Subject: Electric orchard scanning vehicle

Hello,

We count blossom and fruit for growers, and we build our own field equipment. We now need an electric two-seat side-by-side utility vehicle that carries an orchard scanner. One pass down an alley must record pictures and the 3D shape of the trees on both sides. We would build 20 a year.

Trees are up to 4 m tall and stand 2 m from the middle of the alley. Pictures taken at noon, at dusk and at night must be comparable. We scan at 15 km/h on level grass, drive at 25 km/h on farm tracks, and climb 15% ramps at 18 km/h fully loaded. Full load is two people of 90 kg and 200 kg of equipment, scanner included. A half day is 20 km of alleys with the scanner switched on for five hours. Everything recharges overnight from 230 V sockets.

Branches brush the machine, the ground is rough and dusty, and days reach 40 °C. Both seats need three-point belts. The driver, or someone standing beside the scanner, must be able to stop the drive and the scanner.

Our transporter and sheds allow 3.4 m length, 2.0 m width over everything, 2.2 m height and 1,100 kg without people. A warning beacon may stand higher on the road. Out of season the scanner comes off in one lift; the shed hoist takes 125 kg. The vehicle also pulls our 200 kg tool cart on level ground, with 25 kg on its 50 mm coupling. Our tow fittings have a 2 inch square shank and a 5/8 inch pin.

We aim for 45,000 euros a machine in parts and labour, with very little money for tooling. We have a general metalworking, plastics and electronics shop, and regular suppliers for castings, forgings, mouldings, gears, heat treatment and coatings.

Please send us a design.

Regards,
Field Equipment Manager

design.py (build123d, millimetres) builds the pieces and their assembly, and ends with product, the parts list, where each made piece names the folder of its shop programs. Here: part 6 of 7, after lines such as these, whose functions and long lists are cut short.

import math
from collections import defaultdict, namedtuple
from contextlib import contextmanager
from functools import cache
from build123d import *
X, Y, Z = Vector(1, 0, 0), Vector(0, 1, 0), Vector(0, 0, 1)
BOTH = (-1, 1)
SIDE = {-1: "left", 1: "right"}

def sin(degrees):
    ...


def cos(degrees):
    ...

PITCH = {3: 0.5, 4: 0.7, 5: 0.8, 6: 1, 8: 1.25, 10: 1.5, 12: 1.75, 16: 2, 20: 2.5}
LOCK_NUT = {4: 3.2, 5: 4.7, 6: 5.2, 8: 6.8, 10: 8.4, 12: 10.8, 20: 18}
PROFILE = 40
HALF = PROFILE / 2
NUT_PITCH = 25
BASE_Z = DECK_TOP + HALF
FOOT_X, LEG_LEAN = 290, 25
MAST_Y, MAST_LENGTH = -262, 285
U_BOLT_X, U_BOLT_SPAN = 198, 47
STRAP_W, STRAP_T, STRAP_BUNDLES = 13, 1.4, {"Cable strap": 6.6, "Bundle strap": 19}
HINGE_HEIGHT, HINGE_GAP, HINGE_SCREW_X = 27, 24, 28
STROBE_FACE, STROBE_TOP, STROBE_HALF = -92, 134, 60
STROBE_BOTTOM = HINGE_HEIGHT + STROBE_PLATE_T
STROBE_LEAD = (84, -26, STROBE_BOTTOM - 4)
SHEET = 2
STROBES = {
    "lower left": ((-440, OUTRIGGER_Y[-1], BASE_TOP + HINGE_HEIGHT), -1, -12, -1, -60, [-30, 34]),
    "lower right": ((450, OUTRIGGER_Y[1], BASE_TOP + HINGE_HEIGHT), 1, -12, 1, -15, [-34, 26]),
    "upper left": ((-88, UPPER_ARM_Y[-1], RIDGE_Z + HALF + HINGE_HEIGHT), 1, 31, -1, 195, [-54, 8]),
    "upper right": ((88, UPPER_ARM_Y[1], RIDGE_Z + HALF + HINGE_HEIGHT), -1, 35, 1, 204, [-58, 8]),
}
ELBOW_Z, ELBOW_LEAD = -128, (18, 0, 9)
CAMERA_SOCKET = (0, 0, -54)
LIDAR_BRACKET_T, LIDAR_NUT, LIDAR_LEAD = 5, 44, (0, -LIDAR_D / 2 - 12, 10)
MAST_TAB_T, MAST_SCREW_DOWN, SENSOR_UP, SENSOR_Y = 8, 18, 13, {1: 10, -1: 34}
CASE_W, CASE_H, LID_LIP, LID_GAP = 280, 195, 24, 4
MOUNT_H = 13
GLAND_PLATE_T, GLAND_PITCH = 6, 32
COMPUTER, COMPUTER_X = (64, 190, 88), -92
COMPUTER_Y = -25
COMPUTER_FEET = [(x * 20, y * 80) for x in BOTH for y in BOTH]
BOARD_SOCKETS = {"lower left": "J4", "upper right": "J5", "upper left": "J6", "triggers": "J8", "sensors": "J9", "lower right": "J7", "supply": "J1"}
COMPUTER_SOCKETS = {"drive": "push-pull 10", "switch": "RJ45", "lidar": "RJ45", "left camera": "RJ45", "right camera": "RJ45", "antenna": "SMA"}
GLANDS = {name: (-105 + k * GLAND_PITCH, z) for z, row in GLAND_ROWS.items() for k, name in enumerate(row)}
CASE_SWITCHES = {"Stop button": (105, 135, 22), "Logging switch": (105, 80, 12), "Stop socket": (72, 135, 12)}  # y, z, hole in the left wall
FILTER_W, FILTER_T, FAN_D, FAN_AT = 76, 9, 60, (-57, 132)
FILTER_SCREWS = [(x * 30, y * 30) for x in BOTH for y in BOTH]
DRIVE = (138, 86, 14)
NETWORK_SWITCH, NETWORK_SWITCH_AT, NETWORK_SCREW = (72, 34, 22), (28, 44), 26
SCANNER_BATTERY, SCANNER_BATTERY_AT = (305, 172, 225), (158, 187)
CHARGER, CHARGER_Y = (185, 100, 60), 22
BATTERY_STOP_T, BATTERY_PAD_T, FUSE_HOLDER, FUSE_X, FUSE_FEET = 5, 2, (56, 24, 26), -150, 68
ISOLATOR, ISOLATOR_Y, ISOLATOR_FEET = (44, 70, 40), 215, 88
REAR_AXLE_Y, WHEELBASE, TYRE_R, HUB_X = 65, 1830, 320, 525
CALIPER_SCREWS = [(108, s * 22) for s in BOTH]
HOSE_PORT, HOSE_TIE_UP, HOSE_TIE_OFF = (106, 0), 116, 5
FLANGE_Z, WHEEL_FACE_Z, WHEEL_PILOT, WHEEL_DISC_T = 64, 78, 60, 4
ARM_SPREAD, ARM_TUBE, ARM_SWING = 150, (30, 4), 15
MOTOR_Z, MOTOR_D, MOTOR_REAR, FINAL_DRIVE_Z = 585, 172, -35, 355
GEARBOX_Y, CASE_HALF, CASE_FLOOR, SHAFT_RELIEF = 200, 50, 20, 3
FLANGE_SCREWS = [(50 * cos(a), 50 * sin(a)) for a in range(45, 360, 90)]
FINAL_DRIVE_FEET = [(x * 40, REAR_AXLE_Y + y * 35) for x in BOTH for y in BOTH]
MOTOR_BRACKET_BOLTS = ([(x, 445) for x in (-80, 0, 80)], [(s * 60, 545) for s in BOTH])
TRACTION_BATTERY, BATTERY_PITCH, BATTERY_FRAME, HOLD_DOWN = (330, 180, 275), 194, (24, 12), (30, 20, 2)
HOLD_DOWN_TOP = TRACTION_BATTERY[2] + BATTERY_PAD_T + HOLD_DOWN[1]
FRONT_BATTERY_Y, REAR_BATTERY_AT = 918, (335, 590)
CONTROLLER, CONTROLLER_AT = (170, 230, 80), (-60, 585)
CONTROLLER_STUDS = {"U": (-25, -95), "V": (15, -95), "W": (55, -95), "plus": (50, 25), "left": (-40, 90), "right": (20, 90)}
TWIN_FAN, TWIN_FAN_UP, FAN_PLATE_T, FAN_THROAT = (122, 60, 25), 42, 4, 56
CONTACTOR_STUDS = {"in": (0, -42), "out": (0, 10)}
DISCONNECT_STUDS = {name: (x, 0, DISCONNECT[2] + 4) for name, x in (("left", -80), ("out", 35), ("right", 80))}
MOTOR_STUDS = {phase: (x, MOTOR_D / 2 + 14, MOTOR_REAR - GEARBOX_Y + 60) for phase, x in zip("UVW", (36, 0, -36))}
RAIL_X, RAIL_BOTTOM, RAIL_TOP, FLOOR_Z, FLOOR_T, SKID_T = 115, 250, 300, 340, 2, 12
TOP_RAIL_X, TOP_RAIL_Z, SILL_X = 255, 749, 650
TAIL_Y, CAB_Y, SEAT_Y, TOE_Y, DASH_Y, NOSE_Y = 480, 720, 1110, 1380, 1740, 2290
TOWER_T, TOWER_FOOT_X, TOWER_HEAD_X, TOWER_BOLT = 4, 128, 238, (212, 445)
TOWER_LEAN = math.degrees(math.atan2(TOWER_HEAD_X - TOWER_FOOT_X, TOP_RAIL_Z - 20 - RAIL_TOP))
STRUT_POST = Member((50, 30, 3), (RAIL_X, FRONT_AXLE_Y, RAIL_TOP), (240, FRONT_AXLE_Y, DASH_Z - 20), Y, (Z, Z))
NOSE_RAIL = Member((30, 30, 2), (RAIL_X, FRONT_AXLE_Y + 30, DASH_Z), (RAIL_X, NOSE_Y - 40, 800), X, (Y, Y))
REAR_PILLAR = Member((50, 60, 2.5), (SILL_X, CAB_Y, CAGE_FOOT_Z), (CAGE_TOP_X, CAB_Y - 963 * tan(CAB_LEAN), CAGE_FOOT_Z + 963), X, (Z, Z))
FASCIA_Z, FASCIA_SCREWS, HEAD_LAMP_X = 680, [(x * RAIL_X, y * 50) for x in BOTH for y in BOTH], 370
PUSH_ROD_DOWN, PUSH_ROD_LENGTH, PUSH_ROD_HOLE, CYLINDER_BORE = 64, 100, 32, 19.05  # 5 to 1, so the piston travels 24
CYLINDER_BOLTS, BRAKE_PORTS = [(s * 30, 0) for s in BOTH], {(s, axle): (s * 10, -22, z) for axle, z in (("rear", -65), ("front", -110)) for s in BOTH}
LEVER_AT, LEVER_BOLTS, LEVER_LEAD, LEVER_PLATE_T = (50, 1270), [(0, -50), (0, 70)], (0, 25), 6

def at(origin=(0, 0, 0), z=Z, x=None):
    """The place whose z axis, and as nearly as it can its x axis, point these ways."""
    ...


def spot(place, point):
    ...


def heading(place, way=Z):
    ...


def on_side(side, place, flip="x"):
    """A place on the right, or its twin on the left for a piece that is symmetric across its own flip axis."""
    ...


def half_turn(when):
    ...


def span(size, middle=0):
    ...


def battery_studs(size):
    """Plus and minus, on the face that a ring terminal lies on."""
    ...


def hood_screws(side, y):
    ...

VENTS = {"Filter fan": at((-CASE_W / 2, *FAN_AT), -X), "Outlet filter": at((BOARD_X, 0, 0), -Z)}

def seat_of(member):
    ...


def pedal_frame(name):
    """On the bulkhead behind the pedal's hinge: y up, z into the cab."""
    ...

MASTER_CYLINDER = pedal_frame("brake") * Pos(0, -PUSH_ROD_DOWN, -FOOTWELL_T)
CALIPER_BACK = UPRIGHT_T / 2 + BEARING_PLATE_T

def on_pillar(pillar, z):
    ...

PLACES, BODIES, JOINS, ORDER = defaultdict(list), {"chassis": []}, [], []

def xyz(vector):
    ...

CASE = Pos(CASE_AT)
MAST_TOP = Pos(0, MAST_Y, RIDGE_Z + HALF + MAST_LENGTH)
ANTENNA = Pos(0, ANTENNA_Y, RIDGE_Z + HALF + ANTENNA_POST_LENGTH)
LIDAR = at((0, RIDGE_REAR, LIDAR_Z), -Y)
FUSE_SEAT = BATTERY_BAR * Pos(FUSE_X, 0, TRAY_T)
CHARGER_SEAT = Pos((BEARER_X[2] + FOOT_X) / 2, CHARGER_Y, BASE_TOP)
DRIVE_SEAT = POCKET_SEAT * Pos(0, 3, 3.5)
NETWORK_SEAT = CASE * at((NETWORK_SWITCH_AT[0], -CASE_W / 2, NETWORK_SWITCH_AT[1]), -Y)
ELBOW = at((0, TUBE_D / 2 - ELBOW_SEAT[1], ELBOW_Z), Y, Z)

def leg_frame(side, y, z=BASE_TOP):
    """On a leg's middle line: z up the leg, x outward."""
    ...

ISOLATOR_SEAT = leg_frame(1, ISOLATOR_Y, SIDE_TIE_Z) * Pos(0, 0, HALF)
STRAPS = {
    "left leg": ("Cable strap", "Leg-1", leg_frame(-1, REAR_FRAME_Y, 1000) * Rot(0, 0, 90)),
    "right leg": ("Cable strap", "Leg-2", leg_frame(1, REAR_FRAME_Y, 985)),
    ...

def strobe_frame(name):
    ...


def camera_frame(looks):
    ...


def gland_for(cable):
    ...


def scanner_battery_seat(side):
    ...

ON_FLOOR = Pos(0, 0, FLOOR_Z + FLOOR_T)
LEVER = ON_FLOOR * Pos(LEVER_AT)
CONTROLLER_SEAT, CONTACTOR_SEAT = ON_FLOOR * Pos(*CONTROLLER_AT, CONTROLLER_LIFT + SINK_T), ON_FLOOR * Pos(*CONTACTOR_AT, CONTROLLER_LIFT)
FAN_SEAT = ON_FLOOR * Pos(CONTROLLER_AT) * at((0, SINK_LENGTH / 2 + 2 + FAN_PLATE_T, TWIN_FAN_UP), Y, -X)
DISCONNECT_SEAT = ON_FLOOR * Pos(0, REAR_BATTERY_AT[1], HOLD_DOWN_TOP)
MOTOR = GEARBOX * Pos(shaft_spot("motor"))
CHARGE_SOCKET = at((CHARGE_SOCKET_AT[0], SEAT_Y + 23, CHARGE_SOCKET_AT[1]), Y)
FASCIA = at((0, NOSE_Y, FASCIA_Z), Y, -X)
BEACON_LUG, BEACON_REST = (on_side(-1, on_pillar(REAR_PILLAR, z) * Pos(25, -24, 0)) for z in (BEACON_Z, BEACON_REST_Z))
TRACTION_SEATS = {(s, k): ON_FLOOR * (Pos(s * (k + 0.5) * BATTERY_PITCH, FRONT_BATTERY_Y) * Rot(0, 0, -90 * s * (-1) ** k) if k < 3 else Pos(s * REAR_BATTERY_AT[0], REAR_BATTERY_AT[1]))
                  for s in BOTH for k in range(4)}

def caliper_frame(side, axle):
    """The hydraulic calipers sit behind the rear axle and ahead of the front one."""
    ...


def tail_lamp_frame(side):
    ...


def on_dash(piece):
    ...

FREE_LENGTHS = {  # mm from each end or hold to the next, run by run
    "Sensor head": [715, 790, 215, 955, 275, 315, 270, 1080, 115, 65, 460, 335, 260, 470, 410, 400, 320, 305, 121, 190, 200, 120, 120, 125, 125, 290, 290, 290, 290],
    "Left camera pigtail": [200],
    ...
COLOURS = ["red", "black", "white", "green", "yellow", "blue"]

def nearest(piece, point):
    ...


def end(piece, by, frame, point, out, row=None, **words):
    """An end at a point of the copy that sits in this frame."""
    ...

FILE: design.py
def lug(piece, frame, point, way):
    """A ring terminal on an upright stud; the way out is given in the vehicle's frame."""
    return {**end(piece, "ring M8", frame, point, X), "out": xyz(Vector(way).normalized()), "row": xyz(Z)}


def on_board(ref, **words):
    return {"board": "Trigger board-1", "ref": ref, **words}


def tie(piece, point, along):
    return {"tie": nearest(piece, point), "at": xyz(point), "along": xyz(along)}


def tape(piece, point, along):
    return {"by": "tape", "on": nearest(piece, point), "at": xyz(point), "along": xyz(along)}


def cable(kind, start, finish, nets, amps, first_pin=1, **words):
    return {"kind": kind, "from": start, "to": finish, "cores": [[net, str(first_pin + k), str(k + 1), COLOURS[k], amps] for k, net in enumerate(nets)], **words}


def harness(name, ends, holds, runs, covered=(), cover="tape", guarded=(), **words):
    """Guarded runs pass over an edge, and wear a spiral wrap."""
    lengths, laid = iter(FREE_LENGTHS.get(name, [])), []
    for run in [*covered, *guarded, *runs]:
        via = [*sum(([item, next(lengths, 0)] if isinstance(item, str) else [xyz(item)] for item in run[:-1]), []), run[-1]]
        laid.append(via if run in runs else {"via": via, "cover": "spiral" if run in guarded else cover})
    return {"name": name, "ends": ends, "holds": holds, "runs": laid, **words}


def strobe_nets(name):
    tag = "".join(word[0] for word in name.upper().split())
    return [f"+24V_{tag}", "GND", f"FIRE_{tag}", f"RETURN_{tag}"]


def gland_spot(name):
    return spot(CASE, (CASE_W / 2 + GLAND_PLATE_T + 8.5, *GLANDS[name]))


def spare_coil(name, x, radius, turns, drift):
    """Points of the spare length that hangs outside a gland. It curls upward, or downward with a negative radius."""
    _, y, z = gland_spot(name)
    return [(x + abs(radius) * sin(a), y + drift * a / 360, z + radius * (1 - cos(a))) for a in range(0, round(360 * turns) + 1, 45)]


def scanner_harness(name, ends, runs, cables, holds={}):
    """Adds the glands and straps that the runs name, and leads each cable on from its gland to its socket in the case."""
    named, ends, holds = [item for run in runs for item in run if isinstance(item, str)], dict(ends), dict(holds)
    for gland in [gland for gland in GLANDS if f"{gland} gland" in named]:
        point, socket = gland_spot(gland), f"{gland} socket"
        holds[f"{gland} gland"] = {"by": nearest(gland_for(gland), point), "at": xyz(point), "along": xyz(X)}
        if gland in BOARD_SOCKETS:
            ends[socket] = on_board(BOARD_SOCKETS[gland])
        else:
            ends[socket] = end("Computer", COMPUTER_SOCKETS[gland], CASE, (COMPUTER_X, GLANDS[gland][0], SHEET + COMPUTER[2]), Z, Y)
        ends[socket].update(fitted_in_place=True, keyed="labelled sleeve")
        runs = [*runs, [socket, f"{gland} gland"]]
    for strap, (piece, _, place) in STRAPS.items():
        if f"{strap} strap" in named:
            holds[f"{strap} strap"] = {"by": nearest(piece, place.position), "at": xyz(spot(place, Y * (HALF + STRAP_T + STRAP_BUNDLES[piece] / 2))), "along": xyz(heading(place))}
    return harness(name, ends, holds, runs, cables=cables, after="Cable strap-1")


def camera_pigtail(side):
    """The bulkhead's inner leads, twisted in pairs, which are plugged into the camera before its head goes into the tube."""
    frame = camera_frame(side)
    ends = {"bulkhead": end("Camera elbow", "lead", frame * ELBOW, (0, 0, -5), -Z), "camera": end("Camera", "JST GH 10", frame, CAMERA_SOCKET, -Z, X)}
    nets = [*[f"MDI{pair}{pole}" for pair in range(4) for pole in "+-"], f"CAMERA_{SIDE[side][0].upper()}", "GND"]
    colours = [*[colour for pair in ("orange", "green", "blue", "brown") for colour in (f"white-{pair}", pair)], "red", "black"]
    wires = [[net, f"bulkhead.{pin}", f"camera.{pin}", f"AWG28 PTFE {colour}", 0.05] for pin, (net, colour) in enumerate(zip(nets, colours), 1)]
    spare = [spot(frame, (20 * cos(135 + a), 20 * sin(135 + a), ELBOW_Z + a / 9)) for a in range(0, 406, 45)]
    return harness(f"{SIDE[side].title()} camera pigtail", ends, {}, [], [["bulkhead", *spare, "camera"]], "twisted", wires=wires, after=ends["bulkhead"]["on"])


def isolator_end(y):
    return end("Isolator", "screw", ISOLATOR_SEAT, (-ISOLATOR[0] / 2, y, ISOLATOR[2] / 2), -X, Y)


def scanner_battery_cables():
    def fuse(side):
        return end("Battery fuse", "screw", FUSE_SEAT, (side * FUSE_HOLDER[0] / 2, 0, FUSE_HOLDER[2] - 5), X * side, Y)

    plus, minus = battery_studs(SCANNER_BATTERY)
    left, right = (scanner_battery_seat(s) for s in BOTH)
    cables = [
        harness("Scanner battery link", {"left": lug("Scanner battery lid", left, minus, X - Y), "right": lug("Scanner battery lid", right, plus, -X - Y)}, {},
                [["left", "right"]], wires=[["+12V", "left.1", "right.1", "4 mm2 black", 10]]),
        harness("Scanner fuse lead", {"plus": lug("Scanner battery lid", left, plus, X), "fuse": fuse(-1)}, {}, [], [["plus", (-228, 160, 1120), "fuse"]], "red sleeve",  # unfused, so it is sleeved and arches over the bar
                wires=[["BATTERY", "plus.1", "fuse.1", "4 mm2 red", 10]]),
        harness("Scanner battery leads", {"fuse": fuse(1), "minus": lug("Scanner battery lid", right, minus, -X), "isolator": isolator_end(0)}, {},
                [["fuse", (-50, 200, 1115), (40, 215, 1155), "isolator"], ["minus", (120, 140, 1100), (30, 160, 1115), (15, 200, 1140), (50, 215, 1159), "isolator"]],
                wires=[["FUSED", "fuse.1", "isolator.1", "4 mm2 red", 10], ["GND", "minus.1", "isolator.2", "4 mm2 black", 10]]),
    ]
    return [{**laid, "after": "Isolator-1"} for laid in cables]


def scanner_harnesses():
    strobes = {name: {f"{name} strobe": end("Strobe", "lead", strobe_frame(name), STROBE_LEAD, -Z)} for name in STROBES}
    flash = {name: cable("4x0.5 cable", f"{name} socket", f"{name} strobe", strobe_nets(name), 1.5) for name in STROBES}

    ends = {**strobes["upper left"], **strobes["upper right"], "lidar": end("Lidar housing", "lead", LIDAR, LIDAR_LEAD, -Y), "antenna": end("Antenna", "lead", ANTENNA, (32, 0, 0), -Z)}
    cables = [flash["upper left"], flash["upper right"], {"kind": "coax", "d": 5.3, "from": "antenna socket", "to": "antenna"}]
    for s in BOTH:
        camera, sensor, tag = f"{SIDE[s]} camera", f"{SIDE[s]} sensor", SIDE[s][0].upper()
        ends[camera] = end("Camera elbow", "mould", camera_frame(s) * ELBOW, ELBOW_LEAD, X)
        ends[sensor] = end("Light sensor", "M12 4", MAST_TOP * at((0, SENSOR_Y[s], SENSOR_UP), X * s), (0, 0, -20), -Z, keyed="labelled sleeve")
        cables += [cable("2x0.14 cable", "triggers socket", camera, [f"CAMERA_{tag}", "GND"], 0.02, 2 + s), cable("3x0.14 cable", "sensors socket", sensor, ["+5V", f"LIGHT_{tag}", "GND"], 0.01, 1 + 3 * (s > 0))]
    cables += [{"kind": "black Cat6", "d": 5.6, "from": f"{unit} socket", "to": unit, "amps": 0.2} for unit in ("lidar", "left camera", "right camera")]
    head = scanner_harness("Sensor head", ends, [
        ["upper right gland", *spare_coil("upper right", 120, 55, 1.25, -14), (140, -160, 1075), "riser"],
        ["upper left gland", *spare_coil("upper left", 135, 60, 1.25, -14), (150, -130, 1080), "riser"],
        ["lidar gland", (85, -100, 1035), (90, -150, 1085), "riser"],
        ["left camera gland", *spare_coil("left camera", 130, -55, 1.75, -7), (80, -120, 1060), "riser"],
        ["right camera gland", (95, -45, 1030), (90, -140, 1085), "riser"],
        ["antenna gland", (105, -15, 1030), (90, -140, 1085), "riser"],
        ["triggers gland", (75, -70, 985), (80, -140, 1070), "riser"],
        ["sensors gland", *spare_coil("sensors", 125, 50, 2.25, 7), (120, -110, 1080), "riser"],
        ["riser", "head strap", "fork"],
        ["fork", (20, -230, 1315), (0, -300, 1270), (0, -420, 1235), (0, -510, 1275), "lidar"],
        ["fork", (20, -230, 1325), (-5, -300, 1320), (5, -380, 1335), "left camera"],
        ["fork", (40, -150, 1345), (10, -85, 1340), "right camera"],
        ["fork", (75, -175, 1370), (130, -230, 1375), (185, -340, 1380), (150, -420, 1440), "upper right strobe"],
        ["fork", (10, -170, 1365), (-70, -150, 1395), (-140, -100, 1420), "upper left strobe"],
        ["fork", (45, -150, 1410), (30, -80, 1480), "ridge strap", (28, 170, 1510), (30, 198, 1600), "antenna"],
        ["fork", (42, -185, 1420), (30, -200, 1500), "mast strap", "mast top strap"],
        *[["mast top strap", (-s * 20, -232, 1738), (-s * 70, -225, 1755), (-s * 95, MAST_Y + SENSOR_Y[s], 1785), f"{SIDE[s]} sensor"] for s in BOTH],
    ], cables, {"riser": {"at": [92, -180, 1150], "along": xyz(Z)}, "fork": {"at": [80, -196, 1315], "along": xyz(heading(leg_frame(1, 0)))}})

    switches = {piece: CASE * at((-CASE_W / 2, y, z), -X) for piece, (y, z, _) in CASE_SWITCHES.items()}
    panel = Vector(COMPUTER_X, COMPUTER_Y + COMPUTER[1] / 2, 0)
    return [
        head,
        *[camera_pigtail(s) for s in BOTH],
        scanner_harness("Lower left strobe", strobes["lower left"], [
            ["lower left gland", (120, -175, 965), (160, -210, 1030), (115, -230, 1092), "right tie strap", "left tie strap", (-140, -230, 1090), "left leg strap", (-232, -262, 915), (-290, -335, 872), (-345, -400, 872), "lower left strobe"],
        ], [flash["lower left"]]),
        scanner_harness("Lower right strobe", strobes["lower right"], [
            ["lower right gland", *spare_coil("lower right", 140, 55, 1.25, 14), (225, -70, 1065), (205, -170, 1050), "right leg strap", (280, -170, 895), (335, -90, 865), (360, -25, 875), "lower right strobe"],
        ], [flash["lower right"]]),
        scanner_harness("Data drive", {"drive": end("Data drive", "USB-C", DRIVE_SEAT, (DRIVE[0] / 2, 62, DRIVE[2] / 2), X, Y)}, [
            ["drive", (50, -200, 990), (100, -198, 965), (135, -185, 995), (100, -162, 1022), "drive gland"],
        ], [{"kind": "black USB 3.2 cable", "d": 4.5, "from": "drive socket", "to": "drive", "amps": 1}]),
        scanner_harness("Network switch", {"switch": end("Network switch", "RJ45", NETWORK_SEAT, (0, -4, NETWORK_SWITCH[2]), Z, X)}, [
            ["switch", (-85, -280, 880), (-25, -290, 845), (40, -255, 872), (130, -190, 885), (205, -160, 950), (160, -135, 1020), "switch gland"],
        ], [{"kind": "black Cat6", "d": 5.6, "from": "switch socket", "to": "switch", "amps": 0.1}]),
        scanner_harness("Scanner supply", {"isolator": isolator_end(-22)}, [
            ["isolator", (70, 175, 1155), (95, 90, 1110), (105, 45, 1010), "supply gland"],
        ], [cable("2x1.5 cable", "supply socket", "isolator", ["+24V", "GND"], 10)]),
        scanner_harness("Computer supply", {"board": on_board("J2"), "computer": end("Computer", "pluggable 3.81 3", CASE, panel + (12, 0, 50), Y, X)},
                        [["board", "computer"]], [cable("3x0.75 cable", "board", "computer", ["+24V_PC", "GND", "+24V_POE"], 3)]),
        scanner_harness("Computer link", {"board": on_board("J10"), "computer": end("Computer", "JST XH 4", CASE, (COMPUTER_X + 16, COMPUTER_Y, SHEET + COMPUTER[2]), Z, Y)},
                        [["board", spot(CASE, (-30, COMPUTER_Y, 118)), "computer"]], [cable("4x0.14 cable", "board", "computer", ["GND", "PPS", "RX", "TX"], 0.01)]),
        harness("Stop button", {"board": on_board("J3"), "button": end("Stop button", "screw", switches["Stop button"], (0, 0, -32), -Z, X), "socket": end("Stop socket", "lead", switches["Stop socket"], (0, 0, -12), -Z)},
                {"fork": {"at": xyz(spot(CASE, (-52, 92, 100))), "along": xyz(Z)}}, [["board", "fork"], ["fork", "button"], ["fork", spot(CASE, (-68, 74, 132)), "socket"]], after="Cable strap-1",
                wires=[["+24V_AUX", "board.1", "button.1", "0.25 mm2 red", 0.02], ["STOP_24V", "button.2", "socket.1", "0.25 mm2 brown", 0.02], ["COIL", "socket.2", "board.2", "0.25 mm2 white", 0.02],
                       ["STOP_48V", "socket.3", "button.3", "0.5 mm2 blue", 0.3], ["STOP_RETURN", "button.4", "socket.4", "0.5 mm2 black", 0.3]]),
        scanner_harness("Fan lead", {"fan": end("Filter fan", "lead", CASE * VENTS["Filter fan"], (0, 0, -24), -Z), "computer": end("Computer", "JST XH 2", CASE, (COMPUTER_X + 16, COMPUTER_Y - 65, SHEET + COMPUTER[2]), Z, Y)},
                        [["fan", spot(CASE, (-75, FAN_AT[0] - 5, 132)), "computer"]], [cable("2x0.14 cable", "computer", "fan", ["+24V_FAN", "GND"], 0.13)]),
        scanner_harness("Logging switch", {"board": on_board("J11"), "switch": end("Logging switch", "solder", switches["Logging switch"], (0, 0, -24), -Z, X)},
                        [["board", "switch"]], [cable("2x0.14 cable", "board", "switch", ["LOG", "GND"], 0.01)]),
        *scanner_battery_cables(),
        harness("Charger leads", {"charger": end("Charger", "lead", CHARGER_SEAT, (-CHARGER[0] / 2, 30, 30), -X), "isolator": isolator_end(22)}, {},
                [["charger", (65, 70, 900), (50, 80, 1000), (20, 90, 1110), (-10, 190, 1160), (20, 237, 1155), (60, 237, 1164), "isolator"]], cables=[cable("2x2.5 cable", "charger", "isolator", ["CHARGE", "GND"], 8)]),
    ]


def power_cable(name, start, finish, points, size, amps, cover=None):
    run = ["start", *points, "finish"]
    bare, covered = ([], [run]) if cover else ([run], [])
    return harness(name, {"start": start, "finish": finish}, {}, bare, covered, cover, wires=[[name.upper().replace(" ", "_"), "start.1", "finish.1", size, amps]], after="Disconnect-1")


def traction_cables():
    """Two strings of four batteries. The left one is the right one's mirror image, with its poles the other way round."""
    def battery(s, k, pole, way):
        return lug("Traction battery lid", TRACTION_SEATS[s, k], battery_studs(TRACTION_BATTERY)[::s][pole], way)

    def controller(stud, way):
        return lug("Motor controller", CONTROLLER_SEAT, (*CONTROLLER_STUDS[stud], CONTROLLER[2]), way)

    def contactor(stud, way):
        return lug("Contactor", CONTACTOR_SEAT, (*CONTACTOR_STUDS[stud], CONTROLLER[2]), way)

    def disconnect(stud, way):
        return lug("Disconnect", DISCONNECT_SEAT, DISCONNECT_STUDS[stud], way)

    links = [(Y, Y, [(BATTERY_PITCH, 1105, 640)]), (X, -X, [(2 * BATTERY_PITCH, 788, 650)]), (-Y, Y, [(530, 918, 665), (490, 780, 665)])]
    cables = [power_cable(f"{SIDE[s].title()} link {k + 1}", battery(s, k, 1, (s * out.X, out.Y)), battery(s, k + 1, 0, (s * back.X, back.Y)), [(s * x, y, z) for x, y, z in points], "35 mm2 flex black", 55)
              for s in BOTH for k, (out, back, points) in enumerate(links)]
    cables += [
        power_cable("Right plus", battery(1, 0, 0, -Y), disconnect("right", Y), [(115, 690, 655)], "35 mm2 flex red", 55),
        power_cable("Right minus", battery(1, 3, 1, -X), controller("right", X), [(120, 652, 600), (40, 672, 515)], "35 mm2 flex black", 55),
        power_cable("Left minus", battery(-1, 0, 0, -Y), controller("left", Y), [(-140, 735, 600), (-108, 728, 525)], "35 mm2 flex black", 55),
        power_cable("Left plus", battery(-1, 3, 1, X), disconnect("left", Y / 2 - X), [], "35 mm2 flex red", 55),
        power_cable("Contactor plus", disconnect("out", -Y), contactor("in", -Y), [(45, 505, 655), (72, 478, 585), (97, 495, 510)], "70 mm2 flex red", 110),
        power_cable("Controller plus", contactor("out", -X), controller("plus", X), [], "70 mm2 flex red", 110),
    ]
    for phase, stud in MOTOR_STUDS.items():  # corrugated conduit guards them against the gearbox's edges
        start, x = controller(phase, -Y), -stud[0]
        cables.append(power_cable(f"Phase {phase}", start, lug("Motor stator", MOTOR, stud, Y), [(start["at"][0], 410, 535), (x, 365, 670), (x, 270, 715), (x, 150, 700)], "50 mm2 flex black", 105, "conduit 13"))
    return cables


def brake_hoses():
    """PTFE lines in stainless braid, which swell by less than 0.2 cm3 a metre at 70 bar; the cylinder delivers 6.9 cm3."""
    hoses = []
    for (s, axle), port in BRAKE_PORTS.items():
        ends = {"cylinder": end("Master cylinder", "fitting", MASTER_CYLINDER, port, -Y), "caliper": end("Caliper", "fitting", caliper_frame(s, axle), (*HOSE_PORT, CALIPER_BACK), -Z)}
        if axle == "rear":
            ties = {f"tie {y}": tie("Backbone rail", (s * (RAIL_X - 24), y, RAIL_TOP - 25), Y) for y in (1660, 1450, 1180, 860, 700, 540, 380)}
            rail = list(ties)
            x = TOWER_FOOT_X + HOSE_TIE_UP * sin(TOWER_LEAN) - HOSE_TIE_OFF * cos(TOWER_LEAN)
            z = RAIL_TOP + HOSE_TIE_UP * cos(TOWER_LEAN) + HOSE_TIE_OFF * sin(TOWER_LEAN)
            for tower, y in zip(("rear tower", "front tower"), span(ARM_SPREAD, REAR_AXLE_Y)):  # the hose is pulled straight from tower to tower, above the half shaft's inner joint
                ties[tower] = tie("Tower web", (s * x, y, z), Y)
            post = on_side(-1, seat_of(STRUT_POST))
            ties["post"] = tie("Strut post", spot(post, Z * -40) + Y.cross(heading(post)) * 19 + Y * s * 16, heading(post))
            run = [(s * 10 - 130, 1845 + s * 10, 640), "post", (s * 15 - 95, 1885 + s * 20, 430), (s * 45 - 20, 1850, 345), (s * 60, 1770, 300), *rail, (s * 112, 305, 325), (s * 145, 225, 395), "front tower"]
            runs, guarded = [["cylinder", *run]], [["front tower", "rear tower", (s * 205, -95, 415), (s * 330, -100, 385), (s * 450, -48, 328), "caliper"]]
        else:
            post = on_side(s, seat_of(STRUT_POST))
            ties = {"post": tie("Strut post", spot(post, Z * -50) + Y.cross(heading(post)) * s * 19, heading(post))}
            run = [*([(-90, 1868, 660), (40, 1850, 680), (170, 1848, 690), (222, 1870, 625)] if s > 0 else [(-170, 1848, 675), (-220, 1865, 620)]), "post", (s * 195, 1925, 440), (s * 280, 1990, 375), (s * 430, 2001, 330)]
            runs, guarded = [["cylinder", *run, "caliper"]], []
        hoses.append(harness(f"{SIDE[s].title()} {axle} brake", ends, ties, runs, guarded=guarded, cables=[{"kind": "grey stainless-braided PTFE brake hose 7x3", "d": 7, "from": "cylinder", "to": "caliper"}]))
    return hoses


def parking_cables():
    """Bowden cables from the lever's equaliser, under the floor between the backbone rails, to the rear wheels."""
    base, cables = LEVER * Pos(LEVER_LEAD), []
    for s in BOTH:
        caliper = caliper_frame(s, "rear") * half_turn(True)
        way = [(spot(base, X * s * 6), heading(base, -Z)), *[((s * 20, y, RAIL_TOP - 4), -Y) for y in (SEAT_Y, CAB_Y, TAIL_Y - 20)], ((s * 190, 345, 325), X * s)]
        cables.append({"d": 7, "finish": "black rubber", "through": [*[["chassis", xyz(p), xyz(d)] for p, d in way], [f"{SIDE[s]} upright", xyz(spot(caliper, (*HOSE_PORT, CALIPER_BACK + 10))), xyz(X * s)]]})
    return cables

def carrier_harnesses():
    def socket(by, x, y, key):
        return end("Motor controller", by, CONTROLLER_SEAT, (x, y, CONTROLLER[2] - 6), Z, X, keyed=key)

    ends = {"lamps": socket("Deutsch 12", -42, -45, "key A"), "controls": socket("Deutsch 12", -42, 0, "key B"), "key": end("Key switch", "lead", on_dash("Key switch"), (0, 0, -40), -Z),
            "beacon": end("Beacon base", "lead", BEACON_LUG, (-43, -30, -20), -Z, after="Beacon base-1")}
    ends["accelerator"] = end("Accelerator base", "Superseal 3", pedal_frame("accelerator"), (0, -PUSH_ROD_DOWN), -Z, X)
    ends["brake"] = end("Master cylinder", "Superseal 2", MASTER_CYLINDER, (19, -11, -88), X, Z)
    ends["stop"] = end("Stop button", "screw", on_dash("Stop button"), (0, 0, -32), -Z, X)
    ends["contactor"] = end("Contactor", "screw", CONTACTOR_SEAT, (28, -30, 40), X, Y)
    ends["scanner"] = end("Stop socket", "M12 4", CASE * at((-CASE_W / 2, *CASE_SWITCHES["Stop socket"][:2]), -X), (0, 0, 14), Z, after="U bolt-1")
    stop_loop = [["STOP_24V", "scanner.1", "stop.1", "0.5 mm2 brown", 0.02], ["COIL", "stop.2", "scanner.2", "0.5 mm2 white", 0.02], ["STOP_FEED", "contactor.1", "stop.3", "0.5 mm2 red", 0.3],
                 ["STOP_48V", "stop.4", "scanner.3", "0.5 mm2 blue", 0.3], ["STOP_RETURN", "scanner.4", "contactor.2", "0.5 mm2 black", 0.3]]
    pillar, post, nose = (on_side(-1, seat_of(member)) for member in (REAR_PILLAR, STRUT_POST, NOSE_RAIL))
    rail = {f"rail {y}": tie("Backbone rail", (-RAIL_X - 29, y, RAIL_TOP - 25), Y) for y in (580, 920, 1250, 1540)}
    riser = {f"pillar {z}": tape("Left rear pillar", spot(on_side(-1, on_pillar(REAR_PILLAR, z)), (-14, -33, 0)), heading(pillar)) for z in range(980, 1600, 190)}
    top = {f"top rail {y}": tie("Top rail", (26.5 - TOP_RAIL_X, y, TOP_RAIL_Z - 5), Y) for y in (330, REAR_AXLE_Y, -70)}
    holds = {**rail, **riser, **top, "rear fork": {"at": [-150, 410, 490], "along": xyz(Y)}, "front rail": tie("Backbone rail", (-RAIL_X, 1715, RAIL_TOP + 10), Y),
             **{f"base rail {y}": {**tape("Left base rail", (-FOOT_X - HALF - 4, y, BASE_Z - 10), Y), "after": "U bolt-1"} for y in (160, 310)},
             "cab beam": tape("Cab beam", (-520, CAB_Y - 28, TOP_RAIL_Z), X),
             "strut post": tie("Strut post", spot(post, Z * 60) + Y.cross(heading(post)) * 22.5, heading(post)), "nose rail": tie("Nose rail", nose.position + X * 22, heading(nose))}
    cables = [cable("5x0.5 cable", "controls", "key", ["+48V_KEY", "IGNITION", "FORWARD", "REVERSE", "LAMPS"], 1), cable("3x0.5 cable", "controls", "accelerator", ["+5V_PEDAL", "0V", "THROTTLE"], 0.02, 6),
              cable("2x0.5 cable", "controls", "brake", ["BRAKE", "0V"], 0.02, 9), cable("2x0.5 cable", "lamps", "beacon", ["BEACON", "0V"], 0.5, 11)]
    for s in BOTH:
        head, tail = f"{SIDE[s]} head lamp", f"{SIDE[s]} tail lamp"
        ends[head] = end("Head lamp", "lead", FASCIA * Pos(-s * HEAD_LAMP_X, 35, 55), (0, 0, -14), -Z)
        ends[tail] = end("Tail lamp", "lead", tail_lamp_frame(s), (0, 0, -8), -Z)
        holds[f"{SIDE[s]} tail"] = tie("Top rail", (s * TOP_RAIL_X, -220, TOP_RAIL_Z - 23.5), Y)
        cables += [cable("2x0.75 cable", "lamps", head, ["HEAD", "0V"], 1.7, 2 + s), cable("3x0.5 cable", "lamps", tail, ["TAIL", "0V", "STOP"], 0.25, 5 + 3 * (s > 0))]
    loom = harness("Loom", ends, holds, [
        ["strut post", (-150, 1905, 715), (-70, 1915, 750), (-28, 1850, 756), "accelerator"],
        ["strut post", (-145, 1905, 705), (-70, 1910, 722), (-42, 1868, 735), "brake"],
        ["strut post", (-175, 1870, 760), (-175, 1805, 860), (-140, 1785, 945), (-100, 1715, 975), "key"],
        *[["nose rail", (s * 50 - 75, 2180, 765), (s * 230, 2200, 725), (s * (HEAD_LAMP_X - 15), 2265, 716), f"{SIDE[s]} head lamp"] for s in BOTH],
        ["top rail -70", (-228, -150, 722), "left tail", (-330, -275, 727), "left tail lamp"],
        ["top rail -70", (-160, -125, 745), (0, -130, 745), (190, -145, 725), "right tail", (330, -275, 727), "right tail lamp"],
        ["rear fork", (-200, 400, 560), (-250, 520, 690), (-400, 680, 735), "cab beam"],
        [*riser, "beacon"],
    ], covered=[
        ["lamps", (-120, 505, 570), "rear fork"],
        ["controls", (-130, 540, 585), "rear fork", (-160, 365, 390), (-155, 440, 285), *rail, (-148, 1640, 290), "front rail", (-80, 1790, 335), (-75, 1870, 365), (-115, 1895, 480), "strut post"],
        ["strut post", (-150, 1915, 780), (-80, 2000, 862), "nose rail"],
        ["strut post", (-180, 1875, 765), (-190, 1812, 860), (-150, 1795, 960), (-45, 1715, 985), "stop"],
        ["rear fork", (-100, 445, 445), (60, 445, 430), (150, 490, 440), (158, 550, 452), "contactor"],
        ["rear fork", (-165, 480, 600), (-190, 625, 720), (-215, 622, 820), (-290, 520, 824), "base rail 310", "base rail 160", (-350, 70, 835), (-375, 25, 910), "scanner"],
        ["rear fork", (-190, 365, 560), (-215, 400, 690), *top],
    ], guarded=[
        ["cab beam", (-610, 660, 785), (-640, 632, 870), next(iter(riser))],  # round the cage's foot plates
    ], wires=stop_loop, cables=cables, after="Disconnect-1")
    signals = harness("Drive signals", {"controller": socket("Deutsch 8", 5, -25, "eight ways"), "motor": end("Motor stator", "lead", MOTOR, Vector(MOTOR_STUDS["V"]) + (55, -16, 0), X),
                                        "coil": end("Contactor", "lead", CONTACTOR_SEAT, (0, -60, 50), -Y)}, {},
                      [["controller", (-80, 480, 655), (-110, 250, 700), (-110, 70, 672), "motor"], ["controller", (5, 535, 565), (50, 505, 490), (80, 490, 462), "coil"]],
                      cables=[cable("5x0.34 screened cable", "controller", "motor", ["+5V_ENCODER", "0V", "A", "B", "HEAT"], 0.05), cable("3x0.5 cable", "controller", "coil", ["COIL+", "COIL-", "+48V_KEY"], 1, 6)])
    ends = {"socket": end("Charge socket", "lead", CHARGE_SOCKET, (0, 0, -14), -Z), "plus": end("Contactor", "screw", CONTACTOR_SEAT, (-16, 60, 40), Y, X),
            "minus": end("Motor controller", "screw", CONTROLLER_SEAT, (45, CONTROLLER[1] / 2 - 3, 40), Y, X)}
    holds = {"bar": tie("Front hold down", spot(ON_FLOOR, (0, FRONT_BATTERY_Y, HOLD_DOWN_TOP + 6)), X), "fork": {"at": [20, 735, 580], "along": xyz(Z)}}
    charging = harness("Charging leads", ends, holds, [["socket", (-20, 1060, 672), (-60, 965, 655), "bar", (60, 870, 650), (30, 765, 640), "fork"], ["fork", (70, 722, 475), "plus"], ["fork", (-10, 738, 488), "minus"]],
                       wires=[["+48V_CHARGE", "socket.1", "plus.1", "6 mm2 flex red", 20], ["0V", "socket.2", "minus.1", "6 mm2 flex black", 20]], after="Disconnect-1")
    fan = harness("Controller fan lead", {"controller": socket("Deutsch 2", -42, 45, "two ways"), "fan": end("Controller fan", "lead", FAN_SEAT, (TWIN_FAN[0] / 2, 0, TWIN_FAN[2] / 2), X)}, {},
                  [["controller", (-125, 640, 565), (-152, 660, 500), (-154, 680, 410), "fan"]], cables=[cable("2x0.5 cable", "controller", "fan", ["+12V_FAN", "0V"], 0.7)], after="Disconnect-1")
    return [*traction_cables(), charging, loom, signals, fan, *brake_hoses()]


# ---- Materials, finishes and bought units
STEEL, ALU, ALU_SHEET, EXTRUDED = "mild steel S235", "aluminium 6061-T6", "aluminium 5052-H32", "aluminium 6063-T6"
TUBE_STEEL, GEAR_STEEL = "structural steel S355", "case-hardening steel 16MnCr5"
SILVER, SATIN_BLACK, ZINC, STAINLESS = "aluminium", "#1d1d20 paint", "zinc steel", "stainless steel"
BLACK, BLUE, WHITE, PALE, BLACK_PLASTIC = "black paint", "#4a94cc paint", "#e4e9e8 paint", "#c4c4c0 paint", "black plastic"
STROBE_UNIT = "xenon strobe 24 V 36 W with capacitor, driver, trigger input and lead"
LENS_UNIT = "wide-angle lens, 130 degrees, C mount"
LIDAR_UNIT = "16-channel spinning lidar, PoE 48 V 8 W, with its own motor, bearings and encoder"
SCANNER_BATTERY_UNIT = "deep-cycle AGM battery 12 V 70 Ah, M8 studs"
TRACTION_BATTERY_UNIT = "deep-cycle lead-acid battery 12 V 150 Ah, M8 studs"
MOTOR_UNIT = "induction motor 48 V 5 kW, 22 kW peak, with bearings, shaft seal, encoder and thermistor"
FINAL_DRIVE_UNIT = "bevel final drive gearbox 37:8 with differential, bearings and lip seals"
HALF_SHAFT_UNIT = "half shaft with two booted constant-velocity joints, the inner one plunging"
HUB_BEARING_UNIT = "sealed double-row ball bearing DAC356437 for wheel hubs, 35 x 64 x 37, with clearance for press fits on both rings"
DAMPER_UNIT = "coil-over damper, 346 mm extended, 110 stroke, spring 80 N/mm and 248 free, with rubber eyes and end buffers"
STRUT_UNIT = "MacPherson strut, spring 24 N/mm and 315 free, with piloted seats, top bearing and end buffers"
BALL_JOINT_UNIT = "suspension ball joint, press-in 32 mm with a circlip groove, and a grooved 18 mm shank for a pinch bolt"
RACK_UNIT = "rack and pinion steering gear with end stops, tie rods and ball ends"
THROTTLE_UNIT = "hanging accelerator pedal with return spring, stops and Hall sensor, 5 V 20 mA"
BRAKE_PEDAL_UNIT = "hanging brake pedal 5:1 with bracket, return spring and stop"
CYLINDER_UNIT = "tandem master cylinder 19.05 x 25 with reservoir, push rod and stop lamp switch"
PARKING_LEVER_UNIT = "parking brake lever 8:1 with ratchet, release button and equaliser for two Bowden cables"
BELT_UNIT = "three-point seat belt with locking retractor, guide loop, sliding tongue and lap end fitting"
BEACON_UNIT = "LED beacon 12 V 6 W on a folding mast with a toothed locking hinge"


def female(d, start, way, length, pitch=None):
    return {"male": False, "d": d, "pitch": pitch or PITCH[d], "from": xyz(start), "to": xyz(Vector(start) + way * length)}


def male(*thread):
    return {**female(*thread), "male": True}


def made(folder, material, finish, **words):
    return {"folder": folder, "material": material, "finish": finish, **words}


def bought(name, finish, grams, threads=(), **words):
    return {"bought": name, "finish": finish, "grams": grams, **({"threads": threads} if threads else {}), **words}


def lock_nut(d, grams):
    return bought(f"full-height nylon-insert lock nut M{d} to ISO 7040, class 10", ZINC, grams, [female(d, (0, 0, 0), Z, LOCK_NUT[d] + 0.3 * d)])


def copies(piece, shape):
    return [place * shape for place in PLACES[piece]]


PIECES = {
    "Left base rail": made("left_base_rail", EXTRUDED, SILVER),
    "Right base rail": made("right_base_rail", EXTRUDED, SILVER),
    "Cross rail": made("cross_rail", EXTRUDED, SILVER),
    "Front cross rail": made("front_cross_rail", EXTRUDED, SILVER),
    "Equipment rail": made("equipment_rail", EXTRUDED, SILVER),
    "Outrigger": made("outrigger", EXTRUDED, SILVER),
    "Leg": made("leg", EXTRUDED, SILVER),
    "Cross tie": made("cross_tie", EXTRUDED, SILVER),
    "Side tie": made("side_tie", EXTRUDED, SILVER),
    "Apex block": made("apex_block", EXTRUDED, SILVER),
    "Ridge": made("ridge", EXTRUDED, SILVER),
    "Strobe arm": made("strobe_arm", EXTRUDED, SILVER),
    "Mast": made("mast", EXTRUDED, SILVER),
    "Antenna post": made("antenna_post", EXTRUDED, SILVER),
    "Foot plate": made("foot_plate", ALU_SHEET, SILVER),
    "Tie plate": made("tie_plate", ALU_SHEET, SILVER),
    "Apex plate": made("apex_plate", ALU_SHEET, SILVER),
    "Name plate": made("name_plate", ALU_SHEET, SILVER),
    "Washer": {"bought": "ISO7089 M6", "finish": STAINLESS},
    "Wide washer": bought("wide washer for M6 to ISO 7093, 6.4 x 18 x 1.6", STAINLESS, 3),
    "Slot nut": bought("slot nut M6, slot 8", ZINC, 16, [female(6, (0, 0, -0.5), -Z, 9.5)]),
    "Eye nut": bought("slot nut M8, slot 8", ZINC, 15, [female(8, (0, 0, -0.5), -Z, 9.5)]),
    "Double slot nut": bought("double slot nut 2 x M6, slot 8", ZINC, 36, [female(6, (x, 0, -0.5), -Z, 9.5) for x in span(NUT_PITCH)]),
    "Cross dowel": bought("profile connector, cross dowel nut M6, 15 x 28", ZINC, 32, [female(6, (-7, 0, -HALF), X, 14)]),
    "Corner bracket": bought("die-cast corner bracket 80 x 80, slot 8", SILVER, 110),
    "Eye bolt": bought("lifting eye bolt M8, 34 mm eye", ZINC, 150, [male(8, (0, 0, 0), -Z, 10)]),
    "U bolt": bought("square U-bolt M6, 41 x 60", ZINC, 38, [male(6, (x, 0, -PROFILE - 2), -Z, 18) for x in span(U_BOLT_SPAN)]),
    "Backing plate": made("backing_plate", STEEL, ZINC),
    "Cable strap": bought("hook-and-loop cable strap 13 x 200", "black fabric", 2, material="fabric"),
    "Bundle strap": bought("hook-and-loop cable strap 13 x 250", "black fabric", 3, material="fabric"),
    "Hinge fork": bought("profile hinge 40, fork with M8 thread", SILVER, 70, [female(8, (0, HINGE_GAP / 2, 0), Y, 10)], material=ALU),
    "Hinge tongue": bought("profile hinge 40, tongue with flange", SILVER, 110, material=ALU),
    "Clamping lever": bought("adjustable clamping lever with screw M8 x 40", "dark grey paint", 75, [male(8, (0, 0, -28), -Z, 12)], material="steel C45"),
    "Strobe plate": made("strobe_plate", ALU_SHEET, SATIN_BLACK),
    "Strobe": bought(STROBE_UNIT, "#26272b plastic", 1400, [*[female(6, (s * HINGE_SCREW_X, 0, STROBE_BOTTOM), Z, 12) for s in BOTH], *[female(4, p, Y * -s, 10) for s in BOTH for p in hood_screws(s, STROBE_HALF)]]),
    "Flash tube": bought(STROBE_UNIT, "clear", 15, material="glass"),
    "Strobe window": bought(STROBE_UNIT, "clear", 55, material="glass"),
    "Strobe shroud": made("strobe_shroud", ALU_SHEET, PALE),
    "Left hood": made("left_hood", ALU_SHEET, PALE),
    "Right hood": made("right_hood", ALU_SHEET, PALE),
    "Camera tube": made("camera_tube", ALU, SATIN_BLACK),
    "Camera bezel": made("camera_bezel", ALU, SATIN_BLACK),
    "Camera cap": made("camera_cap", ALU, SATIN_BLACK),
    "Camera seal": bought("O-ring 53 x 2, EPDM", "black rubber", 1, material="rubber EPDM"),
    "Camera dome": bought("optical glass dome 50 x 2.5", "clear", 22, material="glass"),
    "Camera": bought("board camera, 9 MP global shutter, C mount, GigE with PoE 48 V 4 W, trigger input", "#1f5a32 plastic", 110, [female(25.4, (0, 0, 0), -Z, 5, 0.794)], material=ALU),
    "Lens": bought(LENS_UNIT, SATIN_BLACK, 90, [male(25.4, (0, 0, 0), -Z, 4, 0.794)], material=ALU),
    "Lens glass": bought(LENS_UNIT, "clear", 50, material="glass"),
    "Camera breather": bought("desiccant breather M16 x 1.5", "aluminium", 70, [male(16, (0, 0, 0), -Z, 10, 1.5)]),
    "Camera elbow": bought("angled bulkhead M12 x 1 with face seal and moulded network and trigger leads", BLACK_PLASTIC, 25, [male(12, (0, 0, 0), -Z, 5, 1)]),
    "Camera collar": made("camera_collar", ALU, SILVER),
    "Camera bracket": made("camera_bracket", TUBE_STEEL, ZINC),
    "Lidar bracket": made("lidar_bracket", ALU_SHEET, SILVER),
    "Lidar housing": bought(LIDAR_UNIT, "#7d8083 paint", 480, [female(6.35, (0, 0, 0), Z, 9, 1.27)], material=ALU),
    "Lidar window": bought(LIDAR_UNIT, "#101a18 plastic", 40),
    "Lidar rotor": bought(LIDAR_UNIT, SATIN_BLACK, 310, material=ALU),
    "Lidar screw": bought("button screw 1/4-20 x 1/2", STAINLESS, 5, [male(6.35, (0, 0, 0), -Z, 12.7, 1.27)]),
    "Mast head": made("mast_head", "PA12", "#2b2b2e plastic"),
    "Light sensor": bought("daylight sensor, barrel M16 x 1, 5 V 10 mA, M12 socket", STAINLESS, 45, [male(16, (0, 0, 15), -Z, 35, 1)]),
    "Antenna": bought("multi-band satellite antenna, 5 V 40 mA, M8 stud, with coaxial lead", "white plastic", 220, [male(8, (0, 0, 0), -Z, 14)]),
    "Computer case": made("computer_case", ALU_SHEET, WHITE),
    "Case lid": made("case_lid", ALU_SHEET, WHITE),
    "Lid gasket": made("lid_gasket", "foam", "black rubber"),
    "Lock tab": made("lock_tab", ALU_SHEET, WHITE),
    "Lid spacer": made("lid_spacer", ALU, SILVER),
    "Lid lock": bought("lid lock, captive screw M6 x 20 with oval grip", BLACK_PLASTIC, 18, [male(6, (0, 0, 0), -Z, 20)], material="stainless steel 304"),
    "Gland plate": made("gland_plate", ALU_SHEET, WHITE),
    "Cable gland": bought("cable gland M16 x 1.5, 5 to 9 mm", BLACK_PLASTIC, 8, [male(16, (0, 0, 0), -Z, 8, 1.5)]),
    "Narrow cable gland": bought("cable gland M16 x 1.5, 3 to 6 mm", BLACK_PLASTIC, 8, [male(16, (0, 0, 0), -Z, 8, 1.5)]),
    "Twin cable gland": bought("cable gland M16 x 1.5 with a two-hole seal, 2 x 3 to 4 mm", BLACK_PLASTIC, 8, [male(16, (0, 0, 0), -Z, 8, 1.5)]),
    "Case mount": bought("anti-vibration mount 25 x 13, M6 stud and M6 thread", "black rubber", 22, [male(6, (0, 0, 0), -Z, 10), female(6, (0, 0, MOUNT_H), -Z, 8)]),
    "Computer": bought("fanless logging computer 24 V 60 W with separately fed PoE ports, fan output, satellite receiver and modem", "dark grey paint", 1900, [female(4, (x, y, 0), Z, 10) for x, y in COMPUTER_FEET], material=ALU),
    "Trigger board": made("trigger_board", "FR4", "green"),
    "Standoff": {"bought": "STANDOFF M3x10"},
    "Stop button": bought("mushroom stop button 22 mm, latching, 2 NC, 60 V 2 A", "red plastic", 45, [male(22, (0, 0, 0), -Z, 12, 1)]),
    "Logging switch": bought("sealed toggle switch 12 mm, 24 V 3 A", "chrome", 20, [male(12, (0, 0, 0), -Z, 10, 1)]),
    "Stop socket": bought("panel socket M12, 4 pins, 60 V 4 A, with leads", STAINLESS, 20, [male(12, (0, 0, 0), -Z, 12, 1)]),
    "Filter fan": bought("filter fan 60 mm, IP55, 24 V 3 W, 20 m3/h, with leads", "#e4e9e8 plastic", 110, [female(3, p, Z, 7) for p in FILTER_SCREWS]),
    "Outlet filter": bought("outlet filter for a 60 mm fan, IP55", "#e4e9e8 plastic", 35, [female(3, p, Z, 7) for p in FILTER_SCREWS]),
    "Large panel nut": bought("panel nut M22 x 1", ZINC, 7, [female(22, (0, 0, 0), Z, 4, 1)]),
    "Sensor nut": bought("panel nut M16 x 1", ZINC, 5, [female(16, (0, 0, 0), Z, 4, 1)]),
    "Small panel nut": bought("panel nut M12 x 1", ZINC, 4, [female(12, (0, 0, 0), Z, 4, 1)]),
    "Drive pocket": made("drive_pocket", "PA12", "#34363b plastic"),
    "Data drive": bought("rugged removable solid-state drive 4 TB, USB 3.2 on USB-C, 5 V 1 A", "#202124 paint", 260, material=ALU),
    "Drive strap": bought("hook-and-loop strap 20 x 250", "black fabric", 5, material="fabric"),
    "Network switch": bought("sealed network switch and wireless access point, PoE 48 V 3 W", "dark grey plastic", 70, [female(3, (s * NETWORK_SCREW, 0, 0), Z, 8) for s in BOTH]),
    "Battery tray": made("battery_tray", ALU_SHEET, SILVER),
    "Clinch nut": {"bought": "CLINCH M6"},
    "Battery stop": made("battery_stop", ALU_SHEET, SILVER),
    "Battery bar": made("battery_bar", STEEL, SATIN_BLACK),
    "Battery pad": made("battery_pad", "rubber", "black rubber"),
    "Battery fuse": bought("covered fuse holder with a 15 A strip fuse, 32 V", BLACK_PLASTIC, 40),
    "Scanner battery": bought(SCANNER_BATTERY_UNIT, "#a3182b plastic", 19000),
    "Scanner battery lid": bought(SCANNER_BATTERY_UNIT, BLACK_PLASTIC, 1000),
    "Charger": bought("sealed double-insulated battery charger, 230 V to 24 V 8 A, with a fused mains inlet and fused output leads", "#1479d0 plastic", 1900),
    "Isolator": bought("battery isolator with 12 A breaker and charger terminals, 32 V", "#7c7f82 plastic", 160),
    "Long crush tube": made("long_crush_tube", TUBE_STEEL, ZINC),
    "Beam crush tube": made("beam_crush_tube", TUBE_STEEL, ZINC),
    "Deck crush tube": made("deck_crush_tube", TUBE_STEEL, ZINC),
    "Brace crush tube": made("brace_crush_tube", TUBE_STEEL, ZINC),
    "Backbone rail": made("backbone_rail", TUBE_STEEL, BLACK),
    "Hitch beam": made("hitch_beam", TUBE_STEEL, BLACK),
    "Hitch receiver": made("hitch_receiver", TUBE_STEEL, BLACK),
    "Skid plate": made("skid_plate", TUBE_STEEL, BLACK),
    "Tower cheek": made("tower_cheek", TUBE_STEEL, BLACK),
    "Tower web": made("tower_web", TUBE_STEEL, BLACK),
    "Motor beam": made("motor_beam", TUBE_STEEL, BLACK),
    "Top rail": made("top_rail", TUBE_STEEL, BLACK),
    "Damper hanger": made("damper_hanger", TUBE_STEEL, BLACK),
    "Tail beam": made("tail_beam", TUBE_STEEL, BLACK),
    "Floor beam": made("floor_beam", TUBE_STEEL, BLACK),
    "Sill": made("sill", TUBE_STEEL, BLACK),
    "Cab post": made("cab_post", TUBE_STEEL, BLACK),
    "Cab beam": made("cab_beam", TUBE_STEEL, BLACK),
    "Seat post": made("seat_post", TUBE_STEEL, BLACK),
    "Seat beam": made("seat_beam", TUBE_STEEL, BLACK),
    "Seat rail": made("seat_rail", TUBE_STEEL, BLACK),
    "Toe post": made("toe_post", TUBE_STEEL, BLACK),
    "Dash beam": made("dash_beam", TUBE_STEEL, BLACK),
    "Strut beam": made("strut_beam", TUBE_STEEL, BLACK),
    "Strut post": made("strut_post", TUBE_STEEL, BLACK),
    "Cowl rail": made("cowl_rail", TUBE_STEEL, BLACK),
    "Nose post": made("nose_post", TUBE_STEEL, BLACK),
    "Nose rail": made("nose_rail", TUBE_STEEL, BLACK),
    "Bonnet beam": made("bonnet_beam", TUBE_STEEL, BLACK),
    "Bonnet arm": made("bonnet_arm", TUBE_STEEL, BLACK),
    "Bumper beam": made("bumper_beam", TUBE_STEEL, BLACK),
    "Wishbone tab": made("wishbone_tab", TUBE_STEEL, BLACK),
    "Cage plate": made("cage_plate", TUBE_STEEL, BLACK),
    "Floor pan": made("floor_pan", STEEL, BLACK),
    "Front battery frame": made("front_battery_frame", STEEL, BLACK),
    "Rear battery frame": made("rear_battery_frame", STEEL, BLACK),
    "Toe board": made("toe_board", STEEL, BLACK),
    "Footwell": made("footwell", STEEL, BLACK),
    "Footwell cheek": made("footwell_cheek", STEEL, BLACK),
    "Footwell beam": made("footwell_beam", TUBE_STEEL, BLACK),
    "Lever plate": made("lever_plate", TUBE_STEEL, BLACK),
    "Side bar": made("side_bar", STEEL, BLACK),
    "Tube plug": bought("domed tube plug for 38 mm tube", "black rubber", 12),
    "Nose bar": made("nose_bar", STEEL, BLACK),
    "Step bracket": made("step_bracket", STEEL, BLACK),
    "Nose bar post": made("nose_bar_post", STEEL, BLACK),
    "Bonnet boss": made("bonnet_boss", STEEL, BLACK),
    "Short bonnet boss": made("short_bonnet_boss", STEEL, BLACK),
    "Dash boss": made("dash_boss", STEEL, BLACK),
    "Deck rim": made("deck_rim", STEEL, BLUE),
    "Deck plate": made("deck_plate", STEEL, BLUE),
    "Deck stop": made("deck_stop", STEEL, BLUE),
    "Deck bearer": made("deck_bearer", TUBE_STEEL, BLUE),
    "Deck boss": made("deck_boss", STEEL, BLUE),
    "Tail lamp bracket": made("tail_lamp_bracket", STEEL, BLUE),
    "Tail lamp": bought("LED tail and stop lamp 12 V 3 W", "#d81e2c plastic", 150),
    "Ball mount": bought("drop ball mount, 2 inch square shank", "#9b8a78 paint", 1900, material=STEEL),
    "Hitch pin": bought("bent hitch pin 5/8 inch", ZINC, 215, material="steel C45"),
    "Hitch clip": bought("spring clip for a 5/8 inch hitch pin, 3 mm wire", ZINC, 7, material="spring steel", flexible=True),
    "Tow ball": bought("tow ball 50 mm, shank M20", "chrome", 900, [male(20, (0, 0, -10), -Z, 30)], material="steel C45"),
    "Pinion": made("pinion", GEAR_STEEL, "steel"),
    "Gear wheel": made("gear_wheel", GEAR_STEEL, "steel"),
    "Layshaft pinion": made("layshaft_pinion", GEAR_STEEL, "steel"),
    "Layshaft wheel": made("layshaft_wheel", GEAR_STEEL, "steel"),
    "Circlip": bought("circlip DIN 471 25 x 1.2", "blackened steel", 2, material="spring steel", flexible=True),
    "Layshaft": made("layshaft", "alloy steel 42CrMo4", "steel"),
    "Gear spacer": made("gear_spacer", STEEL, "steel"),
    "Layshaft inner ring": {"bought": "BEARING 6205"},
    "Layshaft outer ring": {"bought": "BEARING 6205"},
    "Gearbox case": made("gearbox_case", ALU, "#8f9092 paint"),
    "Gearbox cover": made("gearbox_cover", ALU, "#8f9092 paint"),
    "Oil plug": bought("oil plug M12 with bonded seal", ZINC, 20, [male(12, (0, 0, 0), -Z, 12)]),
    "Gearbox breather": bought("gearbox breather M12", "brass", 20, [male(12, (0, 0, 0), -Z, 12)]),
    "Motor stator": bought(MOTOR_UNIT, "#b4b2aa paint", 19000, [*[female(8, p, -Z, 16) for p in FLANGE_SCREWS], *[female(8, (x, z - MOTOR_Z, MOTOR_REAR - GEARBOX_Y), Z, 16) for x, z in MOTOR_BRACKET_BOLTS[1]]], material=ALU),
    "Motor rotor": bought(MOTOR_UNIT, "steel", 9000, material="steel C45"),
    "Motor encoder": bought(MOTOR_UNIT, BLACK_PLASTIC, 60),
    "Final drive housing": bought(FINAL_DRIVE_UNIT, "#8f9092 paint", 6000, [*[female(8, p, -Z, 15) for p in FLANGE_SCREWS], *[female(10, (x, RAIL_BOTTOM - FINAL_DRIVE_Z, y - GEARBOX_Y), Y, 25) for x, y in FINAL_DRIVE_FEET]], material=ALU),
    "Final drive pinion": bought(FINAL_DRIVE_UNIT, "steel", 1200, material=GEAR_STEEL),
    "Differential": bought(FINAL_DRIVE_UNIT, "steel", 5500, material=GEAR_STEEL),
    "Motor bracket": made("motor_bracket", STEEL, BLACK),
    "Inner joint": bought(HALF_SHAFT_UNIT, "blackened steel", 1300, material="alloy steel 42CrMo4"),
    "Half shaft": bought(HALF_SHAFT_UNIT, BLACK, 1500, material="alloy steel 42CrMo4"),
    "Outer joint": bought(HALF_SHAFT_UNIT, "blackened steel", 1500, [male(20, (0, 0, WHEEL_FACE_Z), Z, 36, 1.5)], material="alloy steel 42CrMo4"),
    "Stub spindle": bought("front stub spindle, splined, M20 x 1.5", "blackened steel", 480, [male(20, (0, 0, WHEEL_FACE_Z), Z, 36, 1.5)], material="alloy steel 42CrMo4"),
    "Rear upright": made("rear_upright", ALU, SILVER),
    "Knuckle": made("knuckle", ALU, SILVER),
    "Hub inner ring": bought(HUB_BEARING_UNIT, "steel", 170, material="bearing steel 100Cr6"),
    "Hub outer ring": bought(HUB_BEARING_UNIT, "steel", 250, material="bearing steel 100Cr6"),
    "Front bearing plate": made("front_bearing_plate", TUBE_STEEL, ZINC),
    "Rear bearing plate": made("rear_bearing_plate", TUBE_STEEL, ZINC),
    "Hub": made("hub", "aluminium 7075-T6", SILVER),
    "Axle washer": {"bought": "ISO7089 M20", "finish": ZINC},
    "Axle nut": bought("castle nut DIN 935 M20 x 1.5, class 10", ZINC, 72, [female(20, (0, 0, 0), Z, 16, 1.5)]),
    "Split pin": bought("split pin ISO 1234 4 x 36", ZINC, 4, material=STEEL, set=True),
    "Brake disc": made("brake_disc", "stainless steel 420", STAINLESS),
    "Wheel stud": bought("knurled wheel stud M10 x 1.25 x 40, class 10.9", ZINC, 36, [male(10, (0, 0, -18), -Z, 22, 1.25)]),
    "Wheel nut": bought("wheel nut M10 x 1.25 with 60 degree cone, class 10", ZINC, 20, [female(10, (0, 0, -3), Z, 17, 1.25)]),
    "Caliper": bought("hydraulic brake caliper with pads", BLACK, 1000, [female(8, (*p, CALIPER_BACK), Z, 18) for p in CALIPER_SCREWS], material=ALU),
    "Parking caliper": bought("cable-operated parking caliper with pads, 12 kN at 1.2 kN of pull", BLACK, 900, [female(8, (*p, CALIPER_BACK), Z, 18) for p in CALIPER_SCREWS], material=ALU),
    "Rim": bought("wheel: steel rim 12 x 6, offset 18, 4 on 156 with cone seats, with all-terrain tyre 25 x 8-12", BLACK, 4200, material=STEEL),
    "Tyre": bought("wheel: steel rim 12 x 6, offset 18, 4 on 156 with cone seats, with all-terrain tyre 25 x 8-12", "#3a3631 rubber", 8500, material="rubber NR"),
    "Lower arm tube": made("lower_arm_tube", TUBE_STEEL, BLACK),
    "Upper arm tube": made("upper_arm_tube", TUBE_STEEL, BLACK),
    "Arm clevis": made("arm_clevis", TUBE_STEEL, BLACK),
    "Arm gusset": made("arm_gusset", TUBE_STEEL, BLACK),
    "Arm saddle": made("arm_saddle", TUBE_STEEL, BLACK),
    "Pivot sleeve": made("pivot_sleeve", TUBE_STEEL, BLACK),
    "Pivot bush": made("pivot_bush", "acetal (POM)", BLACK_PLASTIC),
    "Short pivot tube": made("short_pivot_tube", TUBE_STEEL, ZINC),
    "Upright pivot tube": made("upright_pivot_tube", TUBE_STEEL, ZINC),
    "Long pivot tube": made("long_pivot_tube", TUBE_STEEL, ZINC),
    "Pivot shim": bought("shim washer 10.5 x 30 x 1, from a set of 0.2 to 2", STAINLESS, 5, material="stainless steel 304"),
    "Short pivot bolt": bought("suspension pivot bolt M10 x 140, class 10.9", ZINC, 96, [male(10, (0, 0, -119), -Z, 21)]),
    "Long pivot bolt": bought("suspension pivot bolt M10 x 300, class 10.9", ZINC, 194, [male(10, (0, 0, -270), -Z, 30)]),
    "Damper tab": made("damper_tab", TUBE_STEEL, BLACK),
    "Damper body": bought(DAMPER_UNIT, BLACK, 900, material=STEEL),
    "Damper rod": bought(DAMPER_UNIT, BLACK, 450, material=STEEL),
    "Rear spring": bought(DAMPER_UNIT, BLACK, 1800, material="spring steel"),
    "Wishbone beam": made("wishbone_beam", TUBE_STEEL, BLACK),
    "Wishbone sleeve": made("wishbone_sleeve", TUBE_STEEL, BLACK),
    "Wishbone leg": made("wishbone_leg", TUBE_STEEL, BLACK),
    "Ball joint plate": made("ball_joint_plate", STEEL, BLACK),
    "Ball joint housing": bought(BALL_JOINT_UNIT, "blackened steel", 180, material="steel C45"),
    "Ball joint stud": bought(BALL_JOINT_UNIT, "steel", 140, material="alloy steel 42CrMo4"),
    "Ball joint circlip": bought("circlip DIN 471 32 x 1.5", "blackened steel", 4, material="spring steel", flexible=True),
